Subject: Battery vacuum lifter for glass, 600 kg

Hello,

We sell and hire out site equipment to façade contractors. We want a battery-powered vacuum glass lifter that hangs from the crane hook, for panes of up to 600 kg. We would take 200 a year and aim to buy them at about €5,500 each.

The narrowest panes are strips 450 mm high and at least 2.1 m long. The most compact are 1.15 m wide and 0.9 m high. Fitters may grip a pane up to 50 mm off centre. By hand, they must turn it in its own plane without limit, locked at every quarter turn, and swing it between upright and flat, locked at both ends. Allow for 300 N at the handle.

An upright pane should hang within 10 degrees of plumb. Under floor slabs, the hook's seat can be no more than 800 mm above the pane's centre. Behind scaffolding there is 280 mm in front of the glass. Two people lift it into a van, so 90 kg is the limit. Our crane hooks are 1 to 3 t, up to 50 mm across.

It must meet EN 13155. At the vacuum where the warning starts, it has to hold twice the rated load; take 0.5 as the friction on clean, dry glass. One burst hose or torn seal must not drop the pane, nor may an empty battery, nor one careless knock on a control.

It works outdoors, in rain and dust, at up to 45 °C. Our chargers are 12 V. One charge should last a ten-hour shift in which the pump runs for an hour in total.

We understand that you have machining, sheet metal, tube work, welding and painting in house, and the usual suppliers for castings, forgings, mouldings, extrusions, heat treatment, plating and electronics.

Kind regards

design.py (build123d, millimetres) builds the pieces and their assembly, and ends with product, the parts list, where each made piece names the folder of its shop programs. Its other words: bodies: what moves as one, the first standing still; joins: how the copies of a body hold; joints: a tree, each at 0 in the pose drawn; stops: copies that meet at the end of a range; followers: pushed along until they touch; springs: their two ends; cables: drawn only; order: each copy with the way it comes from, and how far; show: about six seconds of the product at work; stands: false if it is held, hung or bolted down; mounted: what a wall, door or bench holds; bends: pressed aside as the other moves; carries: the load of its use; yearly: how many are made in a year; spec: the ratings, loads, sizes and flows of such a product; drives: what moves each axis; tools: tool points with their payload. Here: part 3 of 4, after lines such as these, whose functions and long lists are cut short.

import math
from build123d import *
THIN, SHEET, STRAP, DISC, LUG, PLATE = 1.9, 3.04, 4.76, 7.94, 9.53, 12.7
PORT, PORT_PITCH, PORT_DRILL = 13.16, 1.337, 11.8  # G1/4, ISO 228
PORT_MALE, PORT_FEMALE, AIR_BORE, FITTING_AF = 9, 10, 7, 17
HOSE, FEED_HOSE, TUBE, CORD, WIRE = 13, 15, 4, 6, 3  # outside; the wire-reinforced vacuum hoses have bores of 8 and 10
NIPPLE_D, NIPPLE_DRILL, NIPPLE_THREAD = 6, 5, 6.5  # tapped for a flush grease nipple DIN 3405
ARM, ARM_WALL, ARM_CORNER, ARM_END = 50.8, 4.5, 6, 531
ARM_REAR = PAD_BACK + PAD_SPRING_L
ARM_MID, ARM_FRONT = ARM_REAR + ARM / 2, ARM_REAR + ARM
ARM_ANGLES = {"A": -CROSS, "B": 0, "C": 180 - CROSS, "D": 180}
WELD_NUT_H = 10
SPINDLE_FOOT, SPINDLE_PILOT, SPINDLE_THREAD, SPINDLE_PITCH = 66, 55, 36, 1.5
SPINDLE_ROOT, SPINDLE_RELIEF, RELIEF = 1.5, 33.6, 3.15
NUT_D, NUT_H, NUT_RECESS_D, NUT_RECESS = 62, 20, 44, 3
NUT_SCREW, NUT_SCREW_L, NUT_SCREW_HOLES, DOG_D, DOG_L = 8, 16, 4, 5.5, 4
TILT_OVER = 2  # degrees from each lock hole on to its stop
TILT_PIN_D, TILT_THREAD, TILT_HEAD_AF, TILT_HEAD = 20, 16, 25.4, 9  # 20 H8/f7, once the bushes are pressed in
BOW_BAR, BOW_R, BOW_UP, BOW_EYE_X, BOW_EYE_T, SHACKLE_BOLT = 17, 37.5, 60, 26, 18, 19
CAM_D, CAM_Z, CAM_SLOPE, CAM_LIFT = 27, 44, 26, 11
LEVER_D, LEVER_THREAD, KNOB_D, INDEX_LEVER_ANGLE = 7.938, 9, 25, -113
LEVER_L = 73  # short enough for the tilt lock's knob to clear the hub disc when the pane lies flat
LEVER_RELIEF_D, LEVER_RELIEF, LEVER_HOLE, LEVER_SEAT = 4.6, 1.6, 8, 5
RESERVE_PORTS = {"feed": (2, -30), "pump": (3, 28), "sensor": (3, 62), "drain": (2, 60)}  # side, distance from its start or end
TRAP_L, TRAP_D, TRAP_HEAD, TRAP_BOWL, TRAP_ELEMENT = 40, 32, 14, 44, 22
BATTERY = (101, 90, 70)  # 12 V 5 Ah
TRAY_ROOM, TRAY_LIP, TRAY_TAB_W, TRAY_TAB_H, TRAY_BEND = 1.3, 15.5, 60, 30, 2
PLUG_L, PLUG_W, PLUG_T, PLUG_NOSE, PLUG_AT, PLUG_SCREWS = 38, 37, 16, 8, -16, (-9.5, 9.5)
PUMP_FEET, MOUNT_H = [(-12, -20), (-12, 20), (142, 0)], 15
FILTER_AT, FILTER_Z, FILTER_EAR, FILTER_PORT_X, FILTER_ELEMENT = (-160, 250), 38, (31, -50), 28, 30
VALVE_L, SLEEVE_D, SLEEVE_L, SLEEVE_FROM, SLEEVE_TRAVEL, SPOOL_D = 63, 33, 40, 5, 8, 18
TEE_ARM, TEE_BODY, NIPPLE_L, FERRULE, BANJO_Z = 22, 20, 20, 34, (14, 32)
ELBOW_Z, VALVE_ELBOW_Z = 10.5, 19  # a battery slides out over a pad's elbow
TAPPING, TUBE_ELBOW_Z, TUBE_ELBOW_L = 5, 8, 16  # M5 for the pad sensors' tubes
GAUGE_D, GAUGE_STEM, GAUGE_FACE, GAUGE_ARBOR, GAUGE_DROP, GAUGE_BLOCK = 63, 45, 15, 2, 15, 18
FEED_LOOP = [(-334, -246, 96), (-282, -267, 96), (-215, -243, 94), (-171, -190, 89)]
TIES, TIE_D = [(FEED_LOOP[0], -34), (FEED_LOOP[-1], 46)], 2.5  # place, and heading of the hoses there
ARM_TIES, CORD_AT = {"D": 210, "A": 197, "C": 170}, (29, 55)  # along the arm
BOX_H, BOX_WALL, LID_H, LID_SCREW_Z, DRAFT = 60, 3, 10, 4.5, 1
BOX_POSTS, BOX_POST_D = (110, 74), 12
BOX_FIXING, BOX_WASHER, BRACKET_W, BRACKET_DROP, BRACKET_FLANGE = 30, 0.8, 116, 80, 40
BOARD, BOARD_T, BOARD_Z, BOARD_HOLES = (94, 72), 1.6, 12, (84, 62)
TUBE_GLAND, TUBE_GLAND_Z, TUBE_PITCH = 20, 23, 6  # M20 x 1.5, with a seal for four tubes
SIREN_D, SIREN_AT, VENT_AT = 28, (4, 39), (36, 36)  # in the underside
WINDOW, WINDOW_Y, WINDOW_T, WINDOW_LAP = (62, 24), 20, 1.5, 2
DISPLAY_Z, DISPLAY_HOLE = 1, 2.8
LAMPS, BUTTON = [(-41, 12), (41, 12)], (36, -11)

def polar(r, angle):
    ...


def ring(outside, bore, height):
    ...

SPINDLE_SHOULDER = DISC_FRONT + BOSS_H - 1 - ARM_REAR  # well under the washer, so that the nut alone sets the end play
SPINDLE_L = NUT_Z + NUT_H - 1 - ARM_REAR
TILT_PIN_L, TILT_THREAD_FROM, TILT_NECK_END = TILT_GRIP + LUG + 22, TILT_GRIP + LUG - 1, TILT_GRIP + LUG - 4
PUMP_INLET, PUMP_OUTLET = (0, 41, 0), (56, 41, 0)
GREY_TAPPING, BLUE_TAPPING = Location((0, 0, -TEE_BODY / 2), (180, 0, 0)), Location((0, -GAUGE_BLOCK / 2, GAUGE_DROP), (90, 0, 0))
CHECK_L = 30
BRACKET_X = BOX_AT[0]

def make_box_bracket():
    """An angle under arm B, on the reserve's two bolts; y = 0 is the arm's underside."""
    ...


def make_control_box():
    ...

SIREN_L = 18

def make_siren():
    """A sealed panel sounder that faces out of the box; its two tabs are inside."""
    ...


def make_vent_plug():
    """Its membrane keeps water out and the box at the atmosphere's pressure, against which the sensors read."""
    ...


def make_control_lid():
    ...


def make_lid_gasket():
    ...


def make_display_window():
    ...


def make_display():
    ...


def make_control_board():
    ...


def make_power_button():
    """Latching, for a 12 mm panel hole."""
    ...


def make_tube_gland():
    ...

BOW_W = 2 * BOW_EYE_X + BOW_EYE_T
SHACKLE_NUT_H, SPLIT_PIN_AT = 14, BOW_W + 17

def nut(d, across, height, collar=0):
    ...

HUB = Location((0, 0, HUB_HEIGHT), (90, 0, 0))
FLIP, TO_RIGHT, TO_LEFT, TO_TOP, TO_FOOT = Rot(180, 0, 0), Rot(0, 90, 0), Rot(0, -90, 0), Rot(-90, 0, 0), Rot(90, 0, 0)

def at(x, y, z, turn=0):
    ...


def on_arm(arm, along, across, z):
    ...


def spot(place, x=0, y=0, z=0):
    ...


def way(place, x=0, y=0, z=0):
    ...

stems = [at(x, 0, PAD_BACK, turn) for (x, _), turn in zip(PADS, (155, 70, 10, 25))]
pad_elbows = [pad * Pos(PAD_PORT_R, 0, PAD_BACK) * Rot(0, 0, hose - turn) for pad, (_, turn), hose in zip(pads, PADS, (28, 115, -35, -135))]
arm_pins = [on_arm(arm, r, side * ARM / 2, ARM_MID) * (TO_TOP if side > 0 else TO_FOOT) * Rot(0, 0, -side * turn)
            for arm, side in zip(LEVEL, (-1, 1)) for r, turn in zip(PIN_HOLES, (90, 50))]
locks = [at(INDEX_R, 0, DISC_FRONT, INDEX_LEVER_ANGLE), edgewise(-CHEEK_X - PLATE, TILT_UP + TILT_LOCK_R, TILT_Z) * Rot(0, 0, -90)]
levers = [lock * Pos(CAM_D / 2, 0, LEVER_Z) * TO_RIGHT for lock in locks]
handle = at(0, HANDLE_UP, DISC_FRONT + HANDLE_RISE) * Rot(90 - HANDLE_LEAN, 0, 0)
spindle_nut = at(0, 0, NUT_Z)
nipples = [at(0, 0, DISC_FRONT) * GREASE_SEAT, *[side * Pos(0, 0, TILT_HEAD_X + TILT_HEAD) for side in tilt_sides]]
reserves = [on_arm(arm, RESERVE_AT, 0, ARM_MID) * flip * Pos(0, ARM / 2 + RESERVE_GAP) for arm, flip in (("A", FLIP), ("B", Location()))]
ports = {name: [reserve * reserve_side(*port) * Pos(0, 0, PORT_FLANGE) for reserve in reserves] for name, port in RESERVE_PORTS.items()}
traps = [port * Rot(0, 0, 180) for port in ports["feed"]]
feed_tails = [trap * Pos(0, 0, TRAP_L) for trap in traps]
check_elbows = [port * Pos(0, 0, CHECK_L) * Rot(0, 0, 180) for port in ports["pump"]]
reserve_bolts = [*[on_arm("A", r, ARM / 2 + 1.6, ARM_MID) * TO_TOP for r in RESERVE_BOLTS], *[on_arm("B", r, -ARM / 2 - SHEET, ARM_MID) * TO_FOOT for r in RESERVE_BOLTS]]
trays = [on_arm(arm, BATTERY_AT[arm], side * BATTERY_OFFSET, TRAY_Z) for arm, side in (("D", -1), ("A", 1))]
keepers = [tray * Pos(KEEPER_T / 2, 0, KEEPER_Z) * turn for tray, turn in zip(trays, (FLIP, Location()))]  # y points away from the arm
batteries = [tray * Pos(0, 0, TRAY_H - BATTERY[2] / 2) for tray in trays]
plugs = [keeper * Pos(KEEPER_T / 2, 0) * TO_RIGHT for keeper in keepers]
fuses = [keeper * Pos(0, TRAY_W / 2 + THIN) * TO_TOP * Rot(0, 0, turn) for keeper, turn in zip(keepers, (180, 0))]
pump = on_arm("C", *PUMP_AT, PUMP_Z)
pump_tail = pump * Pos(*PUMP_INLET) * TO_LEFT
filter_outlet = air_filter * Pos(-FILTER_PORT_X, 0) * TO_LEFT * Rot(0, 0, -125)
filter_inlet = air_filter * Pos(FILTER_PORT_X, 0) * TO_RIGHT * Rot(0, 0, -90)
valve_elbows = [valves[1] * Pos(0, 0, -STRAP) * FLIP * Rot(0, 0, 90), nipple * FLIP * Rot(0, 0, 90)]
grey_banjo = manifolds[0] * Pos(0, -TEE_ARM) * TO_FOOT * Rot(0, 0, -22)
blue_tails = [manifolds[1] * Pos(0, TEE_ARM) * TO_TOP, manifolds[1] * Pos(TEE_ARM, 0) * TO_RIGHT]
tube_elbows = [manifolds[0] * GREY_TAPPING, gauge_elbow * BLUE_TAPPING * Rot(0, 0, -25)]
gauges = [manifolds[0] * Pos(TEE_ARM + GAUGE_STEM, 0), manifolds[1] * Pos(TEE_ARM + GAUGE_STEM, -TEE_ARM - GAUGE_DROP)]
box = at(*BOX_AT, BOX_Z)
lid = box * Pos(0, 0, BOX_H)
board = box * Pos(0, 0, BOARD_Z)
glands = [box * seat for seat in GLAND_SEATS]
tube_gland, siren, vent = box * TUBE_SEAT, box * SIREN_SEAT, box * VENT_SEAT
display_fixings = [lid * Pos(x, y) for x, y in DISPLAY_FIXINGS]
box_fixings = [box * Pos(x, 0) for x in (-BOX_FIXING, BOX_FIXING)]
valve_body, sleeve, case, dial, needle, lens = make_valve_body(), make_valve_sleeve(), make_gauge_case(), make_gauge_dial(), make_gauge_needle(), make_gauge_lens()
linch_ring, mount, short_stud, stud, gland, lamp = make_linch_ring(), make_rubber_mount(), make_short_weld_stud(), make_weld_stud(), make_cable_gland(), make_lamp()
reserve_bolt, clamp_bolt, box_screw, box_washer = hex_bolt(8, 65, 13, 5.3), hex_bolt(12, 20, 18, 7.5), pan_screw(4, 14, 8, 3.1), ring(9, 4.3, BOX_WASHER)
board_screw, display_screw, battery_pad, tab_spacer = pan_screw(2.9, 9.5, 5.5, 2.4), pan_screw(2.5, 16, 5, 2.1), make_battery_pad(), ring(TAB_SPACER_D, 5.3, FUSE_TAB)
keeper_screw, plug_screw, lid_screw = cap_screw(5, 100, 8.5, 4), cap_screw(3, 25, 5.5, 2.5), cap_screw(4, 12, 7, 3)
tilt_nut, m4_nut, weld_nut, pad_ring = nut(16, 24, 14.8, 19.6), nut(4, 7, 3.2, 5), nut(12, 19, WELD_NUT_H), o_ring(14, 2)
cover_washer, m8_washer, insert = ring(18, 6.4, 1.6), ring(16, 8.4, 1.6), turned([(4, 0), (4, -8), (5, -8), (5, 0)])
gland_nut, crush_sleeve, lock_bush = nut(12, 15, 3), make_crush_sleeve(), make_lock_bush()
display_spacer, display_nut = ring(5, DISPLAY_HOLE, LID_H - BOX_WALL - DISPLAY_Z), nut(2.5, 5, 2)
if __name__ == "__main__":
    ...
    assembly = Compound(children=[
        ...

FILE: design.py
        *[place * Pos(0, 0, GAUGE_FACE) * Rot(0, 0, 225) * needle for place in gauges],  # Gauge needle
        *[place * Pos(0, 0, GAUGE_FACE) * lens for place in gauges],  # Gauge lens

        at(BRACKET_X, -ARM / 2, ARM_REAR) * make_box_bracket(),  # Box bracket-1
        box * make_control_box(),  # Control box-1
        siren * make_siren(),  # Siren-1
        siren * Pos(0, 0, -BOX_WALL) * FLIP * ring(SIREN_D + 6, SIREN_D, 4),  # Siren nut-1
        vent * make_vent_plug(),  # Vent plug-1
        tube_gland * make_tube_gland(),  # Tube gland-1
        tube_gland * Pos(0, 0, -BOX_WALL) * FLIP * nut(TUBE_GLAND, 24, 4),  # Tube gland nut-1
        *[place * Pos(0, 0, BOX_WALL) * box_washer for place in box_fixings],  # Sealing washer
        *[place * Pos(0, 0, BOX_WALL + BOX_WASHER) * box_screw for place in box_fixings],  # Box screw
        *[place * Pos(0, 0, -SHEET) * FLIP * m4_nut for place in box_fixings],  # Box nut
        *[lid * post * insert for post in GridLocations(*BOX_POSTS, 2, 2)],  # Lid insert
        *[place * gland for place in glands],  # Cable gland
        *[place * Pos(0, 0, -BOX_WALL) * FLIP * gland_nut for place in (*glands, vent)],  # Gland nut
        board * make_control_board(),  # Control board-1
        *[board * hole * Pos(0, 0, BOARD_T) * board_screw for hole in GridLocations(*BOARD_HOLES, 2, 2)],  # Board screw
        lid * make_lid_gasket(),  # Lid gasket-1
        lid * make_control_lid(),  # Control lid-1
        lid * Pos(0, WINDOW_Y, LID_H - WINDOW_T) * make_display_window(),  # Display window-1
        lid * Pos(0, WINDOW_Y, DISPLAY_Z) * make_display(),  # Display-1
        *[place * Pos(0, 0, LID_H) * display_screw for place in display_fixings],  # Display screw
        *[place * Pos(0, 0, DISPLAY_Z) * display_spacer for place in display_fixings],  # Display spacer
        *[place * Pos(0, 0, DISPLAY_Z - BOARD_T) * FLIP * display_nut for place in display_fixings],  # Display nut
        *[lid * Pos(x, y, LID_H - BOX_WALL - 1) * lamp for x, y in LAMPS],  # Lamp
        lid * Pos(*BUTTON, LID_H) * make_power_button(),  # Power button-1
        lid * Pos(*BUTTON, LID_H - BOX_WALL) * FLIP * nut(12, 14, 2),  # Button nut-1
        *[lid * post * Pos(0, 0, LID_SCREW_Z) * lid_screw for post in GridLocations(*BOX_POSTS, 2, 2)],  # Lid screw
    ])


# ---------------------------------------------------------------- hoses and cables

def run(d, finish, start, points, end, body="frame"):
    """From the mouth start, through mouths or points of the hub's frame, into the mouth end, which lies on body. A mouth's z points out of its fitting."""
    line = [start.position, *[(p if isinstance(p, Location) else at(*p)).position for p in points], end.position]
    through = [["frame", spot(start), way(start, z=1)]]
    for before, here, after, p in zip(line, line[1:], line[2:], points):
        heading = way(p, z=-1) if isinstance(p, Location) else ((here - before).normalized() + (after - here).normalized()).normalized()
        through.append(["frame", [round(v, 2) for v in here], [round(v, 4) for v in heading]])
    return {"d": d, "finish": finish, "through": [*through, [body, spot(end), way(end, z=-1)]]}


def local(place, *points):
    """Points of a piece, in the hub's frame."""
    return [tuple((HUB.inverse() * place * Pos(*p)).position) for p in points]


BLUE, GREY, BLACK, RED = "#1763ad plastic", "#b9bcc6 plastic", "black rubber", "#b3202c plastic"
ELBOW_MOUTH, TAIL_MOUTH = Pos(FERRULE, 0, ELBOW_Z) * TO_RIGHT, Pos(0, 0, FERRULE - 8)
VALVE_MOUTH, TUBE_MOUTH = Pos(FERRULE, 0, VALVE_ELBOW_Z) * TO_RIGHT, Pos(TUBE_ELBOW_L, 0, TUBE_ELBOW_Z) * TO_RIGHT
BANJO_MOUTHS = [Pos(FERRULE, 0, z) * TO_RIGHT for z in BANJO_Z]
BOARD_PLUGS = {"battery 1": (-27, 16), "battery 2": (-27, -16), "pump": (-27, 0), "reserve A": (-5, -5), "reserve B": (-5, 6), "pads B": (10, -5), "pads A": (10, 6),
               "display": (27, 30), "lamp 1": (12, 30), "lamp 2": (41, 20), "button": (41, -20), "siren": (28, -29)}
PLUG_H = 9
LAMP_SLACK = [[(-36, 6, -6), (-20, 2, -10), (0, 10, -12), (10, 26, -24)], [(47, 4, -10), (54, 10, -20), (50, 24, -24), (42, 23, -31)]]  # the lid lifts until its plugs can be pulled
sockets = {name: board * Pos(x, y, BOARD_T + PLUG_H) for name, (x, y) in BOARD_PLUGS.items()}
arm_a, arm_c = on_arm("A", 0, 0, 0), on_arm("C", 0, 0, 0)


def tied(side):
    """The loop that the two feed hoses make together, one in front of the other."""
    return [(x, y, z + side * FEED_HOSE / 2) for x, y, z in FEED_LOOP]


def cable_tie(place, rounds):
    """Drawn shut round what runs along the place's x. rounds: (y, z, radius) of each hose, cord or corner that it bears on, counter-clockwise."""
    def tangent(a, b):
        return math.degrees(math.atan2(b[1] - a[1], b[0] - a[0]) - math.acos((a[2] - b[2]) / math.dist(a[:2], b[:2])))

    through = []
    for before, here, after in zip([rounds[-1], *rounds], rounds, [*rounds[1:], rounds[0]]):
        start = tangent(before, here)
        wrap = (tangent(here, after) - start) % 360
        for angle in (start, start + wrap / 2, start + wrap) if wrap > 100 else (start, start + wrap):
            through.append(["frame", spot(place * Pos(0, *here[:2]), 0, *polar(here[2] + TIE_D / 2, angle)), way(place, 0, *polar(1, angle + 90))])
    return {"d": TIE_D, "finish": "white plastic", "through": [*through, through[0]]}


def gland_way(k):
    """From outside, through gland k."""
    return [glands[k] * Pos(0, 0, z) for z in (24, -7)]


def tube_way(y, z):
    """From outside, through the tube gland's hole on that side of its middle."""
    return [tube_gland * Pos(z * TUBE_PITCH / 2, y * TUBE_PITCH / 2, along) for along in (26, -8)]


# In each circuit the air runs: pad screens, manifold with gauge and pad sensor, slide valve, water trap, reserve, check valve; then through the pump's filter
hoses = [
    # Blue circuit: reserve B, lower valve, outer pads
    run(FEED_HOSE, BLUE, valve_elbows[0] * VALVE_MOUTH, [(-366, -212, 100), *tied(1), (-112, -98, 77), (-95, -52, 48),
        (-78, -1, 33), (-33, 82, 36), (2, 141, 49), (37, 182, 60), (81, 192, 69)], feed_tails[1] * TAIL_MOUTH),
    run(HOSE, BLUE, blue_tails[0] * TAIL_MOUTH, [(-256, -28, 105), (-224, -5, 104.5), (-190, 17, 104.5), (-171, 62, 105), (-196, 130, 106), (-222, 200, 105), (-268, 243, 92),
        (-342, 252, 78), (-453, 222, 66), (-547, 164, 48)], pad_elbows[0] * ELBOW_MOUTH, "pad 1"),
    run(HOSE, BLUE, blue_tails[1] * TAIL_MOUTH, [(-186, -101, 104), (-140, -94, 96), (-79, -74, 76), (-6, -84, 44), (60, -84, 38), (150, -92, 39), (250, -110, 39),
        (316, -131, 43), (419, -165, 62), (538, -190, 62), (644, -172, 42)], pad_elbows[3] * ELBOW_MOUTH, "pad 4"),
    # Grey circuit: reserve A, upper valve, inner pads
    run(FEED_HOSE, GREY, valve_elbows[1] * VALVE_MOUTH, [(-388, -150, 80), (-366, -212, 84), *tied(-1), (-141, -177, 74)], feed_tails[0] * TAIL_MOUTH),
    run(HOSE, GREY, grey_banjo * BANJO_MOUTHS[0], [(-190, -96, 46), (-140, -76, 41), (-110, -25, 38), (-88, 45, 39), (-36, 112, 38), (-52, 176, 39), (-88, 238, 39),
        (-125, 286, 38), (-182, 308, 42), (-270, 338, 52), (-350, 309, 54), (-395, 240, 46), (-406, 165, 36)], pad_elbows[1] * ELBOW_MOUTH, "pad 2"),
    run(HOSE, GREY, grey_banjo * BANJO_MOUTHS[1], [(-190, -115, 46), (-120, -112, 41), (-40, -104, 39), (60, -102, 39), (150, -108, 39), (225, -123, 39), (272, -138, 39),
        (308, -170, 40), (370, -248, 44), (441, -282, 45), (506, -226, 42), (486, -162, 37)], pad_elbows[2] * ELBOW_MOUTH, "pad 3"),
    # Check valves to the filter, and filter to the pump round the place of a pad on arm C
    run(HOSE, BLACK, check_elbows[0] * ELBOW_MOUTH, [(-52, -116, 66), (-64, -72, 53), (-58, -20, 38), (-43, 21, 29), (-13, 73, 22), (4, 129, 28), (2, 190, 56)], filter_inlet * BANJO_MOUTHS[0]),
    run(HOSE, BLACK, check_elbows[1] * ELBOW_MOUTH, [(75, 115, 78), (34, 156, 84), (22, 205, 82)], filter_inlet * BANJO_MOUTHS[1]),
    run(HOSE, BLACK, filter_outlet * ELBOW_MOUTH, [(-53, 259, 41), (-37, 211, 38), (-29, 175, 34), (-39, 140, 24), (-62, 104, 24), (-91, 71, 36), (-127, 66, 58)], pump_tail * TAIL_MOUTH),
    # Reserves and manifolds to the board's four vacuum sensors
    run(TUBE, GREY, ports["sensor"][0] * Pos(0, 0, 12), [(32, -156, 84), (44, -150, 103), (76, -155, 107), (128, -136, 100), (185, -94, 74), *tube_way(-1, -1), (267, -83, 71), (298, -86, 87)], sockets["reserve A"]),
    run(TUBE, BLUE, ports["sensor"][1] * Pos(0, 0, 12), [(168, 37, 79), (164, 26, 100), (170, 0, 107), (179, -36, 100), (198, -70, 75), *tube_way(1, -1), (268, -77, 71), (298, -74, 87)], sockets["reserve B"]),
    run(TUBE, BLUE, tube_elbows[1] * TUBE_MOUTH, [(-210, -112, 80), (-150, -104, 76), (-90, -92, 58), (-20, -93, 30), (60, -93, 29), (127, -95, 53), (190, -86, 79), *tube_way(-1, 1), (280, -86, 85), (308, -87, 94)], sockets["pads B"]),
    run(TUBE, GREY, tube_elbows[0] * TUBE_MOUTH, [(-200, -66, 54), (-140, -64, 58), (-80, -56, 62), (-20, -62, 44), (50, -62, 42), (120, -72, 50), (186, -76, 77), *tube_way(1, 1), (280, -74, 85), (308, -73, 94)], sockets["pads A"]),
]

# Supply rails
#   12 V, 4 A: two 12 V 5 Ah batteries, each through its 7.5 A fuse and keyed plug to J1 or J2, 2 x 1 mm2; a diode each joins them, and each one's charge is read alone
#   5 V, 0.15 A: the board's regulator, behind fuse F1 and the power button; it feeds the controller, the four vacuum sensors, display and lamps
#   alarm, 12 V 15 mA: its own fuse F3, ahead of the button; if both batteries fail, capacitor C9 sounds the siren for over a minute
# Loads and inputs
#   pump, 12 V 4 A: fuse F2 (6.3 A slow), transistor Q1 with its flywheel diode, plug J3, 2 x 1 mm2 through the middle gland
#   reserve sensors U3 and U4, a 4 mm tube to each reserve: they start the pump at -0.7 bar and stop it at -0.75
#   pad sensors U5 and U6, a 4 mm tube to each manifold: the green lamp needs -0.65 bar at both; red lamp and siren come on if only one has it, or if it falls
#   siren, 100 dB: transistor Q2, plug J5; while a pane is held, it also sounds if the 5 V rail or the controller stops
#   display: plug J4, four cores; power button and two lamps: plugs SW1, D3 and D4, two cores each
#   no brake, encoder or stop button: the axes are moved by hand, and without power the check valves hold the pane
wiring = [
    *[run(WIRE, RED, battery * Pos(6, side * 32, -25) * TO_RIGHT, local(battery, (22, side * 38, -24), (40, side * 48, -10), (40, side * 52, 10)), fuse * Pos(side * 15, -17, 5) * Rot(0, side * 90, 0))
      for battery, fuse, side in zip(batteries, fuses, (-1, 1))],
    *[run(WIRE, RED, fuse * Pos(side * 15, -24, 11) * Rot(0, side * 90, 0), local(plug, (side * -24, 67, 28), (side * -8, 75, 25), (side * -4, 58, 6)), plug * Pos(side * -8, PLUG_L, PLUG_T / 2) * TO_TOP)
      for plug, fuse, side in zip(plugs, fuses, (-1, 1))],
    *[run(CORD, BLACK, battery * Pos(6, side * -32, -25) * TO_RIGHT, local(battery, (24, side * -24, -23), (45, side * 13, -26), (64, side * 47, -28), (52, side * 66, -18), (33, side * 62, -9)),
          plug * Pos(side * 8, PLUG_L, PLUG_T / 2) * TO_TOP) for battery, plug, side in zip(batteries, plugs, (-1, 1))],
    run(CORD, BLACK, plugs[0] * Pos(0, -PLUG_L, PLUG_T / 2) * TO_FOOT, [(-332, 32, 72), (-300, 30, 55), (-260, 30, 54), (-ARM_TIES["D"], *CORD_AT), (-140, 32, 55), (-80, 38, 55), (-38, 23, 43), (1, -10, 41),
        (50, -34, 44), (109, -46, 63), (170, -58, 90), *gland_way(2)], sockets["battery 1"]),
    run(CORD, BLACK, plugs[1] * Pos(0, -PLUG_L, PLUG_T / 2) * TO_FOOT, [*local(arm_a, (326, 32, 72), (299, 29, 53), (253, 29, 53)),
        on_arm("A", ARM_TIES["A"], *CORD_AT) * TO_RIGHT, (113, -130, 66), (165, -107, 94), *gland_way(0)], sockets["battery 2"]),
    run(CORD, BLACK, pump * Pos(130, 0, -14) * TO_RIGHT, [*local(arm_c, (330, 52, 69), (317, 32, 91), (260, 33, 73), (ARM_TIES["C"], *CORD_AT), (100, 32, 53)), (-34, 38, 41), (20, 14, 42), (76, -26, 42),
        (120, -62, 66), (175, -79, 92), *gland_way(1)], sockets["pump"]),
    run(WIRE, GREY, lid * Pos(0, WINDOW_Y, DISPLAY_Z - BOARD_T) * FLIP, local(lid, (3, 13, -10), (16, 2, -11), (28, 7, -13), (29, 24, -22)), sockets["display"]),
    *[run(1.2, colour, lid * Pos(BUTTON[0] + 2 * side, BUTTON[1], LID_H - 19) * FLIP, local(lid * Pos(side, 0, side), (42, -9, -17), (52, -10, -20), (53, -22, -25), (44, -22, -31)),
          sockets["button"] * Pos(1.25 * side, 0, -PLUG_H)) for side, colour in ((-1, BLACK), (1, RED))],
    *[run(1.2, colour, siren * Pos(4 * side, 0, -SIREN_L - 4) * FLIP, local(box * Pos(0, -side, -side), (11, -13, 42), (24, -15, 42), (28, -26, 32)),
          sockets["siren"] * Pos(1.25 * side, 0, -PLUG_H)) for side, colour in ((-1, BLACK), (1, RED))],
    *[run(1.2, colour, lid * Pos(x + 1.25 * side, y, LID_H - BOX_WALL - 5) * FLIP, local(lid * Pos(side, 0, side), *slack), sockets[f"lamp {k}"] * Pos(1.25 * side, 0, -PLUG_H))
      for k, ((x, y), slack) in enumerate(zip(LAMPS, LAMP_SLACK), 1) for side, colour in ((-1, BLACK), (1, RED))],
]

flat = ARM / 2 - ARM_CORNER
corners = [(y * flat, z * flat, ARM_CORNER) for y, z in ((-1, -1), (1, -1), (1, 1), (-1, 1))]
ties = [
    *[cable_tie(at(*place, heading), [(0, side * FEED_HOSE / 2, FEED_HOSE / 2) for side in (-1, 1)]) for place, heading in TIES],
    cable_tie(on_arm("D", ARM_TIES["D"], 0, ARM_MID), [*corners[:3], (-3, 31.3, 7.5), corners[3], (-CORD_AT[0], CORD_AT[1] - ARM_MID, CORD / 2)]),
    *[cable_tie(on_arm(arm, ARM_TIES[arm], 0, ARM_MID), [*corners[:2], (CORD_AT[0], CORD_AT[1] - ARM_MID, CORD / 2), *corners[2:]]) for arm in "AC"],
]


# ---------------------------------------------------------------- product

def copies(name, *numbers):
    return [f"{name}-{k}" for k in numbers]


def made(name, material="structural steel S355", finish="zinc steel", **more):
    return {name: {"folder": name.lower().replace(" ", "_"), "material": material, "finish": finish, **more}}


def bought(name, sold_as, finish=None, material=None, grams=None, **more):
    given = {"finish": finish, "material": material, "grams": grams}
    return {name: {"bought": sold_as, **{key: value for key, value in given.items() if value}, **more}}


def thread(male, d, pitch, start, end):
    return {"male": male, "d": d, "pitch": pitch, "from": list(start), "to": list(end)}


def port(mouth, inward):
    return thread(False, PORT, PORT_PITCH, mouth, Vector(mouth) + Vector(inward) * PORT_FEMALE)


def tapped(d, pitch, seat, depth):
    """A tapped hole under a seat whose z points out."""
    return thread(False, d, pitch, spot(seat), spot(seat, z=-depth))


def fitting(name, sold_as, grams, *threads):
    return bought(name, sold_as, "chrome", "brass CW617N", grams, threads=list(threads))


def put(names, direction=None, travel=None, **more):
    step = {"put": [names] if isinstance(names, str) else names, **more}
    return {**step, "from": direction, "travel": travel} if direction else step


def fit(name, place, travel=30, **axis):
    """One copy or several, along an axis of the given place; z if none is named."""
    return put(name, way(place, **(axis or {"z": 1})), travel)


def group(name, *steps):
    return {"group": name, "steps": list(steps)}


def joint(name, kind, on, moves, place, axis, **more):
    return {"name": name, "type": kind, "on": on, "moves": moves, "at": spot(place), "axis": axis, **more}


def joins(kind, first, *others):
    return [[first, other, kind] for other in others]


FRONT, REAR, ABOVE, BELOW, LEFT, RIGHT = [0, -1, 0], [0, 1, 0], [0, 0, 1], [0, 0, -1], [-1, 0, 0], [1, 0, 0]
YELLOW, BOX_GREY = "#f0be14 paint", "#c3c8d2 plastic"
STUB = thread(True, PORT, PORT_PITCH, (0, 0, 0), (0, 0, -PORT_MALE))
LINCH, GAUGE, FILTER = "linch pin DIN 11023 6 x 42", "vacuum gauge 63 G1/4, -1 to 0 bar", "vacuum line filter G1/4"
TRAP, ENCLOSURE = "vacuum filter and water trap G1/4 male to female", "stock ABS enclosure IP65 124 x 88 x 70"
SHACKLE = "bow shackle 3.25 t with safety bolt"
LOCKS = [("index", "carrier", "Index pin-1", "Index housing-1"), ("tilt", "lift arm", "Tilt lock pin-1", "Tilt lock housing-1")]
LEVER_RANGES = {"index": [-45, 220], "tilt": [-12, 191]}  # locked at 0, free at 180; at the ends the knob meets what stands beside it
TILT_RANGE = [-TILT_OVER, 90 + TILT_OVER]
FOUR = (1, 2, 3, 4)

# Each screw that has no nylon-insert nut is set with medium thread-locker in metal, and with sealant in the lid
pieces = {
    **bought("Crane hook", "crane hook 1.5 t", "#6e2a2e paint", "alloy steel 42CrMo4", 330, prop=True),
    **bought("Shackle bow", SHACKLE, "zinc steel", "steel C45", 590),
    **bought("Shackle bolt", SHACKLE, "#9c1f2b paint", "steel C45", 280, threads=[thread(True, SHACKLE_BOLT, 2.54, (0, 0, -BOW_W), (0, 0, -BOW_W - 24))]),
    **bought("Shackle nut", SHACKLE, "#9c1f2b paint", "steel C45", 45, threads=[thread(False, SHACKLE_BOLT, 2.54, (0, 0, 0), (0, 0, SHACKLE_NUT_H))]),
    **bought("Split pin", SHACKLE, "zinc steel", "mild steel S235", 3, set=True),
    **made("Lift arm"), **made("Lifting lug"), **made("Tilt cheek"),
    **made("Tilt bush", "phosphor bronze", "bronze"),
    **made("Tilt pin", "alloy steel 42CrMo4", threads=[thread(True, TILT_THREAD, 2, (0, 0, -TILT_THREAD_FROM), (0, 0, -TILT_PIN_L))]), **bought("Tilt nut", "ISO7040 M16"),
    **made("Hub disc"), **made("Hub boss"), **made("Outer lug"), **made("Tilt sector"), **made("Inner lug"), **made("Lug brace"), **made("Centre rib"),
    **made("Handle gusset"), **made("Stem cap"), **made("Handle stem"), **made("Handle socket"), **made("Handle bar"),
    **bought("Grip", "push-on hand grip 20 x 110", BLACK, "rubber", 50), **bought("Handle screw", "ISO4762 M6x60", "zinc steel"), **bought("Handle nut", "ISO7040 M6"),
    **made("Spindle bush", "phosphor bronze", "bronze"),
    **bought("Grease nipple", "flush grease nipple DIN 3405 M6", "zinc steel", "free-cutting steel 11SMnPb30", 2, threads=[thread(True, NIPPLE_D, 1, (0, 0, 0), (0, 0, 1 - NIPPLE_THREAD))]),
    **made("Index housing"), **made("Tilt lock housing"), **made("Index pin", "alloy steel 42CrMo4"), **made("Tilt lock pin", "alloy steel 42CrMo4"),
    **made("Lock spring", "stainless steel 304", "stainless steel"), **bought("Lock bush", "dry plain bush ISO 3547 16 x 18 x 25", "bronze", "phosphor bronze", 10),
    **made("Cam cap", "alloy steel 42CrMo4"), **bought("Lock washer", "wide washer ISO 7093 M5", "zinc steel", "mild steel S235", 1.5), **bought("Lock screw", "ISO7380 M5x8", "zinc steel"),
    **made("Lock lever", "alloy steel 42CrMo4", threads=[thread(True, 6, 1, (0, 0, LEVER_L + LEVER_RELIEF), (0, 0, LEVER_L + LEVER_THREAD))]),
    **bought("Ball knob", "ball knob DIN 319 E 25 M6", "black plastic", "bakelite", 11, threads=[thread(False, 6, 1, (0, 0, 0), (0, 0, LEVER_THREAD + 2))]),
    **made("Spindle", threads=[thread(True, SPINDLE_THREAD, SPINDLE_PITCH, (0, 0, SPINDLE_SHOULDER + RELIEF), (0, 0, SPINDLE_L))]),
    **made("Frame arm", "structural steel S460"), **made("Crush sleeve"), **made("Index disc"), **made("Cover spacer"), **made("Valve plate"),
    **made("Thrust ring", "acetal (POM)", "black plastic"), **bought("Wiper ring", "ORING 54x3.5"),
    **made("Spindle nut", threads=[thread(False, SPINDLE_THREAD, SPINDLE_PITCH, (0, 0, 0), (0, 0, NUT_H - NUT_RECESS))]), **made("Thrust washer"),
    **bought("Nut set screw", "dog-point set screw ISO 4028 M8x16", "zinc steel", "alloy steel 42CrMo4", 4, threads=[thread(True, NUT_SCREW, 1.25, (0, 0, 0), (0, 0, DOG_L - NUT_SCREW_L))]),
    **made("Extension"), **made("Spring seat"), **made("Arm pin", "alloy steel 42CrMo4"),
    **bought("R-clip", "spring clip DIN 11024 3.2", "zinc steel", "spring steel", 6, flexible=True),
    **made("Crosspiece collar"), **made("Crosspiece bar"),
    **bought("Weld nut", "weld nut DIN 929 M12", "zinc steel", "cold-heading steel C10C", 15, threads=[thread(False, 12, 1.75, (0, 0, 0), (0, 0, WELD_NUT_H))]),
    **bought("Clamp bolt", "ISO4017 M12x20"),
    **made("Pad plate", "aluminium 6061-T6", "aluminium"), **made("Pad seal", "rubber EPDM", BLACK), **made("Pad stem", "alloy steel 42CrMo4"),
    **bought("Pad screw", "ISO10642 M12x30"), **bought("Stem O-ring", "ORING 14x2"), **made("Pad spring", "stainless steel 304", "stainless steel"),
    **made("Spring cap", "free-cutting steel 11SMnPb30"), **bought("Linch pin", LINCH, "zinc steel", "steel C45", 15),
    **bought("Linch ring", LINCH, "zinc steel", "spring steel", 5, flexible=True),
    **bought("Pad screen", "rimmed gauze strainer 20 x 2, 100 um", "stainless steel", "stainless steel 304", 2),
    **fitting("Hose elbow", "swivel elbow G1/4 with ferrule for hose 8 x 13", 45, STUB),
    **made("Reserve inner wall", "mild steel S235", YELLOW), **made("Reserve outer wall", "mild steel S235", YELLOW), **made("Reserve plate", "mild steel S235", YELLOW),
    **made("Reserve port", "mild steel S235", YELLOW), **made("Reserve foot", "mild steel S235", YELLOW),
    **bought("Reserve bolt", "ISO4017 M8x65"), **bought("Reserve washer", "ISO7089 M8"),
    **fitting("Check valve", "vacuum check valve G1/4", 50, STUB, port((0, 0, CHECK_L), (0, 0, -1))),  # lets air only out of its reserve
    **fitting("Tube fitting", "push-in fitting G1/4 x 4", 20, STUB), **fitting("Drain plug", "socket plug G1/4 with sealing ring", 15, STUB),
    **bought("Trap head", TRAP, "black plastic", "PA6-GF30", 35, threads=[STUB, port((0, 0, TRAP_L), (0, 0, -1))]),
    **bought("Trap element", TRAP, "white plastic", "HDPE", 2), **bought("Trap bowl", TRAP, "clear", "PC", 12),
    **fitting("Hose tail", "swivel tail G1/4 with ferrule for hose 8 x 13", 32, STUB), **fitting("Feed tail", "swivel tail G1/4 with ferrule for hose 10 x 15", 38, STUB),
    **made("Cover", "mild steel S235", YELLOW), **bought("Cover washer", "wide washer ISO 7093 M6", "zinc steel", "mild steel S235", 3), **bought("Cover screw", "ISO7380 M6x12", "zinc steel"),
    **made("Battery tray", "mild steel S235", YELLOW), **bought("Clinch nut", "CLINCH M5"), **made("Battery pad", "foam", BLACK),
    **bought("Battery", "sealed lead-acid battery 12 V 5 Ah", "black plastic", "ABS", 1700),
    **made("Battery keeper", "acetal (POM)", "black plastic"), **bought("Keeper screw", "ISO4762 M5x100"),
    **bought("Fuse holder", "blade fuse holder with fuse 7.5 A 32 V", RED, "PA6", 12), **bought("Tab spacer", "steel spacer 5.3 x 7 x 2", "zinc steel", "mild steel S235"),
    **bought("Battery socket", "keyed two-pole battery connector 50 A", "#7d1c27 plastic", "PC", 30), **bought("Battery plug", "keyed two-pole battery connector 50 A", "#7d1c27 plastic", "PC", 30),
    **bought("Socket screw", "ISO4762 M3x25"),
    **bought("Vacuum pump", "diaphragm vacuum pump 12 V 48 W, 30 l/min", "dark grey paint", "aluminium A380", 1200, threads=[port(PUMP_INLET, (1, 0, 0)), port(PUMP_OUTLET, (-1, 0, 0))]),
    **bought("Exhaust silencer", "sintered bronze exhaust silencer G1/4", "bronze", "sintered bronze", 15, threads=[STUB]),
    **bought("Short weld stud", "weld stud ISO 13918 M4x6", "zinc steel", "cold-heading steel C10C", threads=[thread(True, 4, 0.7, (0, 0, 0.8), (0, 0, 6))]),
    **bought("Weld stud", "weld stud ISO 13918 M4x10", "zinc steel", "cold-heading steel C10C", threads=[thread(True, 4, 0.7, (0, 0, 0.8), (0, 0, 10))]),
    **bought("Rubber mount", "anti-vibration mount 15 x 15 M4", BLACK, "rubber NR", 7, threads=[thread(False, 4, 0.7, (0, 0, 1), (0, 0, 7)), thread(True, 4, 0.7, (0, 0, MOUNT_H), (0, 0, MOUNT_H + 10))]),
    **bought("Stud nut", "ISO10511 M4"),
    **bought("Filter head", FILTER, "black plastic", "PA6-GF30", 110, threads=[port((side * FILTER_PORT_X, 0, 0), (-side, 0, 0)) for side in (-1, 1)]),
    **bought("Filter element", FILTER, "white plastic", "HDPE", 10), **bought("Filter bowl", FILTER, "clear", "PC", 25),
    **fitting("Twin banjo", "double banjo G1/4 with ferrules for hose 8 x 13", 110, STUB),
    **fitting("Valve body", "hand slide valve 3/2 G1/4", 140, thread(True, PORT, PORT_PITCH, (0, 0, 0), (0, 0, -STRAP - PORT_MALE)), thread(True, PORT, PORT_PITCH, (0, 0, VALVE_L), (0, 0, VALVE_L + PORT_MALE))),
    **bought("Valve sleeve", "hand slide valve 3/2 G1/4", "#a81e2d paint", "aluminium 6061-T6", 60),
    **fitting("Long nipple", "extension nipple G1/4", 35, STUB, port((0, 0, NIPPLE_L), (0, 0, -1))),
    **fitting("Valve elbow", "swivel elbow G1/4 female with ferrule for hose 10 x 15", 52, port((0, 0, 0), (0, 0, 1))),
    **fitting("Manifold tee", "tee G1/4 female with M5 test port", 85, *[port((*polar(TEE_ARM, a), 0), (*polar(-1, a), 0)) for a in (0, 180, 270)], tapped(TAPPING, 0.8, GREY_TAPPING, 5)),
    **fitting("Manifold cross", "cross G1/4 female", 95, *[port((*polar(TEE_ARM, a), 0), (*polar(-1, a), 0)) for a in (0, 90, 180, 270)]),
    **fitting("Gauge elbow", "elbow G1/4 male to female with M5 test port", 60, STUB, port((TEE_ARM, 0, GAUGE_DROP), (-1, 0, 0)), tapped(TAPPING, 0.8, BLUE_TAPPING, 5)),
    **fitting("Tube elbow", "swivel push-in elbow M5 x 4", 8, thread(True, TAPPING, 0.8, (0, 0, 0), (0, 0, -4))),
    **bought("Gauge case", GAUGE, "stainless steel", "stainless steel 304", 120, threads=[thread(True, PORT, PORT_PITCH, (-GAUGE_STEM, 0, 0), (-GAUGE_STEM - PORT_MALE, 0, 0))]),
    **bought("Gauge dial", GAUGE, "white paint", "aluminium 5052-H32", 6),
    **bought("Gauge needle", GAUGE, "black paint", "aluminium 5052-H32"),
    **bought("Gauge lens", GAUGE, "clear", "PC", 5),
    **made("Box bracket", "mild steel S235"), **bought("Control box", f"base of {ENCLOSURE}", BOX_GREY, "ABS", 105), **bought("Lid insert", "INSERT M4x8"),
    **bought("Siren", "panel piezo siren IP65, 3 to 28 V 15 mA, 100 dB at 1 m", "black plastic", "PA6", 20, threads=[thread(True, SIREN_D, 1, (0, 0, 0), (0, 0, -SIREN_L))]),
    **bought("Siren nut", "knurled panel nut M28 x 1", "black plastic", "PA6", 2, threads=[thread(False, SIREN_D, 1, (0, 0, 0), (0, 0, 4))]),
    **bought("Vent plug", "membrane vent plug M12 x 1.5 IP67", "black plastic", "PA6", 2, threads=[thread(True, 12, 1.5, (0, 0, 0), (0, 0, -8))]),
    **bought("Tube gland", "cable gland M20 x 1.5 with seal 4 x 4", "black plastic", "PA6", 10, threads=[thread(True, TUBE_GLAND, 1.5, (0, 0, 0), (0, 0, -8))]),
    **bought("Tube gland nut", "gland lock nut M20 x 1.5", "chrome", "brass C360", threads=[thread(False, TUBE_GLAND, 1.5, (0, 0, 0), (0, 0, 4))]),
    **bought("Sealing washer", "NYLON M4"), **bought("Box screw", "ISO7045 M4x14"), **bought("Box nut", "ISO10511 M4"),
    **bought("Cable gland", "GLAND M12"), **bought("Gland nut", "gland lock nut M12 x 1.5", "chrome", "brass C360", threads=[thread(False, 12, 1.5, (0, 0, 0), (0, 0, 3))]),
    **made("Control board", "FR4", "green"), **bought("Board screw", "TAPPING 2.9x9.5"),
    **bought("Lid gasket", f"gasket of {ENCLOSURE}", BLACK, "rubber EPDM", 2), **bought("Control lid", f"lid of {ENCLOSURE}", BOX_GREY, "ABS", 38),
    **made("Display window", "acrylic", "clear"),
    **bought("Display", "OLED display module 128 x 32, 5 V 0.2 W, I2C", "black plastic", "FR4", 14), **bought("Display screw", "ISO7045 M2.5x16", "zinc steel"),
    **bought("Display spacer", "nylon spacer 2.8 x 5 x 6", "white plastic", "PA6"), **bought("Display nut", "ISO4032 M2.5"), **bought("Lamp", "LED 3"),
    **bought("Power button", "latching push switch 12 mm, 24 V 2 A", "white plastic", "PA6", 4, threads=[thread(True, 12, 0.75, (0, 0, 0), (0, 0, -14))]),
    **bought("Button nut", "panel nut M12 x 0.75", "chrome", "brass C360", threads=[thread(False, 12, 0.75, (0, 0, 0), (0, 0, 2))]), **bought("Lid screw", "ISO4762 M4x12", "blackened steel"),
}

bodies = {
    "shackle": ["Crane hook-1", "Shackle bow-1", "Shackle bolt-1", "Shackle nut-1", "Split pin-1"],
    "lift arm": ["Lift arm-1", "Lifting lug-1", *copies("Tilt cheek", 1, 2), *copies("Tilt bush", 1, 2), "Tilt lock housing-1", "Lock bush-2", "Lock spring-2"],
    "carrier": ["Hub disc-1", "Hub boss-1", "Tilt sector-1", "Inner lug-1", "Centre rib-1", "Handle gusset-1", "Stem cap-1", "Handle stem-1", "Handle socket-1", "Handle bar-1",
                "Handle screw-1", "Handle nut-1", "Index housing-1", "Lock bush-1", "Lock spring-1", *copies("Grease nipple", 1, 2, 3),
                *[c for name in ("Outer lug", "Lug brace", "Grip", "Spindle bush", "Tilt pin", "Tilt nut") for c in copies(name, 1, 2)]],
    **{f"{name} plunger": [pin, f"Lock washer-{k}", f"Lock screw-{k}"] for k, (name, _, pin, _) in enumerate(LOCKS, 1)},
    **{f"{name} lever": [f"Cam cap-{k}", f"Lock lever-{k}", f"Ball knob-{k}"] for k, (name, *_) in enumerate(LOCKS, 1)},
    **{f"pad {k}": [f"{name}-{k}" for name in ("Pad plate", "Pad seal", "Pad screen", "Pad stem", "Pad screw", "Stem O-ring", "Spring cap", "Linch pin", "Linch ring", "Hose elbow")] for k in FOUR},
    **{f"arm pin {k}": [f"Arm pin-{k}"] for k in FOUR},
    **{f"clip {k}": [f"R-clip-{k}"] for k in FOUR},
    "left extension": ["Extension-1", *copies("Spring seat", 1, 2), *copies("Pad spring", 1, 5)],
    "right extension": ["Extension-2", *copies("Spring seat", 3, 4), *copies("Pad spring", 4, 8)],
    "grey sleeve": ["Valve sleeve-1"],
    "blue sleeve": ["Valve sleeve-2"],
}
FRAME_COPIES = {
    1: ("Spindle", "Index disc", "Valve plate", "Thrust ring", "Wiper ring", "Thrust washer", "Spindle nut", "Nut set screw", "Cover", "Vacuum pump", "Exhaust silencer", "Filter head", "Filter element",
        "Filter bowl", "Long nipple", "Manifold tee", "Manifold cross", "Gauge elbow", "Box bracket", "Control box", "Siren", "Siren nut", "Vent plug", "Tube gland", "Tube gland nut", "Control board",
        "Lid gasket", "Control lid", "Display window", "Display", "Power button", "Button nut"),
    2: ("Crosspiece collar", "Crosspiece bar", "Weld nut", "Clamp bolt", "Reserve inner wall", "Reserve outer wall", "Reserve washer", "Check valve", "Tube fitting", "Drain plug", "Trap head",
        "Trap element", "Trap bowl", "Feed tail", "Battery tray", "Clinch nut", "Battery", "Battery keeper", "Keeper screw", "Fuse holder", "Tab spacer", "Battery socket", "Battery plug", "Weld stud",
        "Twin banjo", "Valve body", "Valve elbow", "Tube elbow", "Gauge case", "Gauge dial", "Gauge needle", "Gauge lens", "Sealing washer", "Box screw", "Box nut", "Display screw", "Display spacer",
        "Display nut", "Lamp"),
    3: ("Short weld stud", "Rubber mount", "Hose tail", "Cable gland"),
    4: ("Frame arm", "Crush sleeve", "Cover spacer", "Reserve plate", "Reserve foot", "Reserve bolt", "Cover washer", "Cover screw", "Battery pad", "Socket screw", "Lid insert", "Gland nut",
        "Board screw", "Lid screw"),
    5: ("Stud nut",),
    8: ("Reserve port",),
}
bodies["frame"] = [*[c for count, names in FRAME_COPIES.items() for name in names for c in copies(name, *range(1, count + 1))], *copies("Hose elbow", 5, 6, 7), *copies("Pad spring", 2, 3, 6, 7)]
PAD_HOLDERS = [("left extension", "Spring seat-1", "Spring seat-2"), ("frame", "Frame arm-4", "Frame arm-4"), ("frame", "Frame arm-2", "Frame arm-2"), ("right extension", "Spring seat-3", "Spring seat-4")]


def lock_steps(k):
    """Bush, spring and pin go in from behind the plate."""
    lock = locks[k - 1]
    return [fit(f"Lock bush-{k}", lock, z=-1), fit(f"Lock spring-{k}", lock, 60, z=-1), fit(LOCKS[k - 1][2], lock, 80, z=-1)]


def lever_steps(k):
    lock, lever = locks[k - 1], levers[k - 1]
    return [group(f"lever {k}", put(f"Cam cap-{k}"), fit(f"Lock lever-{k}", lever, 15), fit(f"Ball knob-{k}", lever, 15)),
            fit(f"@lever {k}", lock), fit(f"Lock washer-{k}", lock, 10), fit(f"Lock screw-{k}", lock, 15)]


def reserve_group(k):
    place = reserves[k - 1]
    return group(f"reserve {k}", put(f"Reserve inner wall-{k}"),
                 *[fit(f"Reserve port-{4 * k - 3 + i}", ports[name][k - 1]) for i, name in enumerate(RESERVE_PORTS)],
                 fit(copies("Reserve foot", 2 * k - 1, 2 * k), place, y=-1), fit(f"Reserve outer wall-{k}", place, 80),
                 fit(f"Reserve plate-{2 * k - 1}", place, z=-1), fit(f"Reserve plate-{2 * k}", place), fit(f"Drain plug-{k}", ports["drain"][k - 1]),
                 fit([f"Trap {part}-{k}" for part in ("head", "element", "bowl")], traps[k - 1]), fit(f"Feed tail-{k}", traps[k - 1]),
                 fit(f"Tube fitting-{k}", ports["sensor"][k - 1]), fit(f"Check valve-{k}", ports["pump"][k - 1]), fit(f"Hose elbow-{4 + k}", ports["pump"][k - 1]))


def battery_steps(k):
    """With the pads on, as when a battery is changed: it slides in over the inner pad's elbow and the crosspiece."""
    tray, keeper = trays[k - 1], keepers[k - 1]
    return [fit(f"Battery-{k}", tray, BATTERY[0] + TRAY_LIP + 1, x=1), fit(f"Battery keeper-{k}", tray, x=1), fit(f"Fuse holder-{k}", keeper, y=1), fit(f"Tab spacer-{k}", keeper, 10, y=1),
            fit(f"Keeper screw-{k}", keeper, 105, y=1), fit(f"Battery socket-{k}", tray, x=1), fit(copies("Socket screw", 2 * k - 1, 2 * k), tray, x=1),
            put(f"Battery plug-{k}", path=[[v * (PLUG_NOSE + 0.5) for v in way(keeper, y=1)], [v * 30 for v in way(tray, x=1)]])]


def gauge_step(k):
    return put([f"Gauge {part}-{k}" for part in ("case", "dial", "needle", "lens")], RIGHT, 15)


def extension_group(k):
    return group(f"extension {k}", put(f"Extension-{k}"), put(f"Spring seat-{2 * k - 1}", REAR, 10), put(f"Spring seat-{2 * k}", FRONT, 10))


def pad_group(k):
    return group(f"pad {k}", put(f"Pad plate-{k}"), put(f"Stem O-ring-{k}", FRONT, 10), put(f"Pad stem-{k}", FRONT, 10), put(f"Pad screw-{k}", REAR, 40), put(f"Pad seal-{k}", REAR, 30),
                 put(f"Pad screen-{k}", REAR, 15), put(f"Hose elbow-{k}", FRONT, 15), put(f"Pad spring-{k}", FRONT, 120))


order = [
    group("lift arm", put("Lift arm-1"), put("Lifting lug-1", ABOVE, 140), put("Tilt cheek-1", LEFT, 20), put("Tilt cheek-2", RIGHT, 20), put("Tilt lock housing-1", LEFT, 20),
          put("Tilt bush-1", LEFT, 20), put("Tilt bush-2", RIGHT, 20), *lock_steps(2)),
    group("carrier", put("Hub disc-1"), put("Hub boss-1", FRONT, 20), put("Centre rib-1", FRONT, 70), put("Handle gusset-1", FRONT, 70), fit("Stem cap-1", handle, 50), fit("Handle stem-1", handle, 40),
          put(["Tilt sector-1", "Inner lug-1"], FRONT, 30), put(copies("Lug brace", 1, 2), FRONT, 80), put(copies("Outer lug", 1, 2), FRONT, 30), put("Index housing-1", FRONT, 20),
          put("Spindle bush-1", REAR, 35), put("Spindle bush-2", FRONT, 35), fit("Grease nipple-1", nipples[0], 10), *lock_steps(1)),
    group("cross", put("Spindle-1"), *[fit(f"Frame arm-{k}", on_arm(arm, 0, 0, 0), 40, x=1) for k, arm in enumerate(ARM_ANGLES, 1)], put("Index disc-1", FRONT, 120),
          *[fit(copies("Crush sleeve", 2 * k - 1, 2 * k), on_arm(arm, 0, 0, 0), 55, y=1) for k, arm in enumerate("AB", 1)],
          put(copies("Cover spacer", *FOUR), FRONT, 20), put("Valve plate-1", BELOW, 20)),
    reserve_group(1), reserve_group(2),
    group("box", put("Control box-1"), put(copies("Lid insert", *FOUR), FRONT, 15),
          fit("Tube gland-1", tube_gland, 15), put("Tube gland nut-1", path=[[v * 12 for v in way(tube_gland, z=-1)], [0, -60, 0]]),
          fit(copies("Cable gland", 1, 2, 3), glands[0], 15), put(copies("Gland nut", 1, 2, 3), path=[[v * 12 for v in way(glands[0], z=-1)], [0, -50, 0]])),
    group("lid", put("Control lid-1"), put("Display window-1", FRONT, 10), put(copies("Display screw", 1, 2), FRONT, 20), put(copies("Display spacer", 1, 2), REAR, 15), put("Display-1", REAR, 15),
          put(copies("Display nut", 1, 2), REAR, 15), put(copies("Lamp", 1, 2), REAR, 15), put("Power button-1", FRONT, 25), put("Button nut-1", REAR, 20)),
    group("filter", put(["Filter head-1", "Filter element-1", "Filter bowl-1"]), fit("Twin banjo-1", filter_inlet), fit("Hose elbow-7", filter_outlet)),
    group("cover", put("Cover-1"), put(copies("Battery tray", 1, 2), REAR, 20), put([*copies("Short weld stud", 1, 2, 3), *copies("Weld stud", 1, 2)], REAR, 10),
          *[fit(f"Clinch nut-{k}", keeper, 10, y=-1) for k, keeper in enumerate(keepers, 1)], *[fit(f"Battery pad-{k}", trays[(k - 1) // 2], 130, x=1) for k in (1, 3, 2, 4)],
          put(copies("Rubber mount", 1, 2, 3), REAR, 15), put("Vacuum pump-1", REAR, 20),
          fit("Hose tail-3", pump_tail, 15), fit("Exhaust silencer-1", pump, 15, x=1), put("@filter", REAR, 20), put(copies("Stud nut", *FOUR, 5), REAR, 80)),
    group("frame", put("@cross"),
          fit("@reserve 1", reserves[0], y=1), fit(copies("Reserve washer", 1, 2), reserve_bolts[0]), fit(copies("Reserve bolt", 1, 2), reserve_bolts[0], 70),
          fit("@reserve 2", reserves[1], y=1), put("Box bracket-1", BELOW, 20), put(copies("Reserve bolt", 3, 4), BELOW, 70),
          put(["Valve body-1", "Valve sleeve-1"], RIGHT, 20), put(["Valve body-2", "Valve sleeve-2"], RIGHT, 20),
          put("Long nipple-1", LEFT, 15), put("Valve elbow-2", LEFT, 15), put("Valve elbow-1", LEFT, 15), put("Manifold tee-1", RIGHT, 15), put("Twin banjo-2", BELOW, 15), gauge_step(1),
          put("Manifold cross-1", RIGHT, 15), put("Hose tail-1", ABOVE, 15), put("Hose tail-2", RIGHT, 15), put("Gauge elbow-1", BELOW, 15), gauge_step(2), put(copies("Tube elbow", 1, 2), REAR, 10),
          put("@box", FRONT, 30), put(copies("Sealing washer", 1, 2), FRONT, 70), put(copies("Box screw", 1, 2), FRONT, 70), put(copies("Box nut", 1, 2), REAR, 15),
          put("Control board-1", FRONT, 60), put(copies("Board screw", *FOUR), FRONT, 60),
          fit("Siren-1", siren), put("Siren nut-1", path=[[v * 22 for v in way(siren, z=-1)], [0, -50, 0]]),
          fit("Vent plug-1", vent, 15), put("Gland nut-4", path=[[v * 12 for v in way(vent, z=-1)], [0, -50, 0]]),
          put("Lid gasket-1", FRONT, 10), put("@lid", FRONT, 30), put(copies("Lid screw", *FOUR), FRONT, 20),
          put("@cover", FRONT, 170), put(copies("Cover washer", *FOUR), FRONT, 10), put(copies("Cover screw", *FOUR), FRONT, 20), put("Thrust ring-1", FRONT, 115)),
    put("@lift arm"),
    put("@carrier", REAR, 140, aside={"Tilt lock pin-1": [-CAM_LIFT, 0, 0]}),
    put("Tilt pin-1", LEFT, 65), put("Tilt pin-2", RIGHT, 65), put("Tilt nut-1", path=[[22.5, 0, 0], [0, -120, 0]]), put("Tilt nut-2", path=[[-22.5, 0, 0], [0, -120, 0]]),
    put("Grease nipple-2", LEFT, 10), put("Grease nipple-3", RIGHT, 10), *lever_steps(1), *lever_steps(2),
    put("@frame", REAR, 120), put("Wiper ring-1", FRONT, 35), put("Thrust washer-1", FRONT, 30), put("Spindle nut-1", FRONT, 25), fit("Nut set screw-1", spindle_nut, 20, x=1),
    group("handle", put("Handle socket-1"), put("Handle bar-1", RIGHT, 250), put("Grip-1", LEFT, 115), put("Grip-2", RIGHT, 115)),
    fit("@handle", handle, 45), put("Handle screw-1", LEFT, 65), put("Handle nut-1", RIGHT, 15),
    *[step for k, side in ((1, LEFT), (2, RIGHT)) for step in (
        group(f"crosspiece {k}", put(f"Crosspiece collar-{k}"), put(f"Crosspiece bar-{k}", REAR, 20), put(f"Weld nut-{k}", FRONT, 20)),
        put(f"@crosspiece {k}", side, 110), put(f"Clamp bolt-{k}", FRONT, 25), extension_group(k), put(f"@extension {k}", side, 150))],
    put(copies("Arm pin", *FOUR), ABOVE, 70), *[fit(f"R-clip-{k}", pin, x=1) for k, pin in enumerate(arm_pins, 1)],
    *[pad_group(k) for k in FOUR], *[put(f"@pad {k}", REAR, 120) for k in FOUR],
    put(copies("Pad spring", 5, 6, 7, 8), FRONT, 45), put(copies("Spring cap", *FOUR), FRONT, 40),
    *[fit([f"Linch pin-{k}", f"Linch ring-{k}"], stem, 45, x=1) for k, stem in enumerate(stems, 1)],
    *battery_steps(1), *battery_steps(2),
    put("Shackle bow-1", ABOVE, 70), put("Shackle bolt-1", RIGHT, 100), put("Shackle nut-1", LEFT, 30), put("Split pin-1", ABOVE, 35),
    put("Crane hook-1", path=[[0, 0, -32], [0, -70, 0]]),
]

product = {
    "name": "Battery vacuum glass lifter, 600 kg",
    "yearly": 200,
    "pieces": pieces,
    "bodies": bodies,
    "joins": [  # welds are MAG fillets, but for the reserves' butt seams, the levers' TIG fillets and the capacitor-discharge studs
        ["Shackle bow-1", "Crane hook-1", "rests"],
        *joins("weld", "Lift arm-1", "Lifting lug-1", *copies("Tilt cheek", 1, 2)), ["Tilt cheek-1", "Tilt lock housing-1", "weld"],
        *[[f"Tilt bush-{k}", f"Tilt cheek-{k}", "press"] for k in (1, 2)],
        *joins("weld", "Hub disc-1", "Hub boss-1", "Tilt sector-1", "Inner lug-1", "Centre rib-1", "Handle gusset-1", "Index housing-1", *copies("Outer lug", 1, 2), *copies("Lug brace", 1, 2)),
        *joins("weld", "Hub boss-1", "Centre rib-1", "Handle gusset-1", *copies("Lug brace", 1, 2)), ["Lug brace-1", "Inner lug-1", "weld"], ["Lug brace-2", "Tilt sector-1", "weld"],
        *joins("weld", "Handle gusset-1", "Stem cap-1", "Handle stem-1"), ["Stem cap-1", "Handle stem-1", "weld"],
        ["Handle socket-1", "Handle bar-1", "weld"], *joins("press", "Handle bar-1", *copies("Grip", 1, 2)),
        *joins("press", "Hub boss-1", *copies("Spindle bush", 1, 2)),
        *[join for k, (*_, housing) in enumerate(LOCKS, 1) for join in ([f"Cam cap-{k}", f"Lock lever-{k}", "weld"], [f"Lock bush-{k}", housing, "press"])],
        *joins("weld", "Spindle-1", *copies("Frame arm", *FOUR)), *joins("weld", "Index disc-1", *copies("Frame arm", *FOUR)), ["Frame arm-4", "Valve plate-1", "weld"],
        ["Frame arm-1", "Frame arm-2", "weld"], ["Frame arm-3", "Frame arm-4", "weld"], *[[f"Frame arm-{k}", f"Cover spacer-{k}", "weld"] for k in FOUR],
        *[join for k in (1, 2) for join in (
            *joins("weld", f"Extension-{k}", *copies("Spring seat", 2 * k - 1, 2 * k)), *joins("weld", f"Crosspiece collar-{k}", f"Crosspiece bar-{k}", f"Weld nut-{k}"),
            *joins("weld", f"Frame arm-{k}", *copies("Crush sleeve", 2 * k - 1, 2 * k)),
            *joins("weld", f"Reserve inner wall-{k}", f"Reserve outer wall-{k}", *copies("Reserve plate", 2 * k - 1, 2 * k), *copies("Reserve foot", 2 * k - 1, 2 * k), *copies("Reserve port", *range(4 * k - 3, 4 * k + 1))),
            *joins("weld", f"Reserve outer wall-{k}", *copies("Reserve plate", 2 * k - 1, 2 * k)), [f"Clinch nut-{k}", f"Battery tray-{k}", "press"],
            *joins("glue", f"Battery tray-{k}", *copies("Battery pad", 2 * k - 1, 2 * k)))],
        *[[f"Battery plug-{k}", f"Battery socket-{k}", "snap"] for k in (1, 2)],  # the connector's sprung contacts are its detent
        *joins("weld", "Cover-1", *copies("Battery tray", 1, 2), *copies("Short weld stud", 1, 2, 3), *copies("Weld stud", 1, 2)),
        *[[f"Pad seal-{k}", f"Pad plate-{k}", "snap"] for k in FOUR], *[[f"Pad screen-{k}", f"Pad seal-{k}", "press"] for k in FOUR], *[[f"Linch ring-{k}", f"Pad stem-{k}", "snap"] for k in FOUR],
        *[[f"Gauge case-{k}", f"Gauge {part}-{k}", kind] for k in (1, 2) for part, kind in (("lens", "crimp"), ("needle", "press"))],
        *joins("press", "Control box-1", *copies("Lid insert", *FOUR)),  # knurled inserts, pressed in hot
        *joins("glue", "Control lid-1", "Display window-1", *copies("Lamp", 1, 2)),
    ],
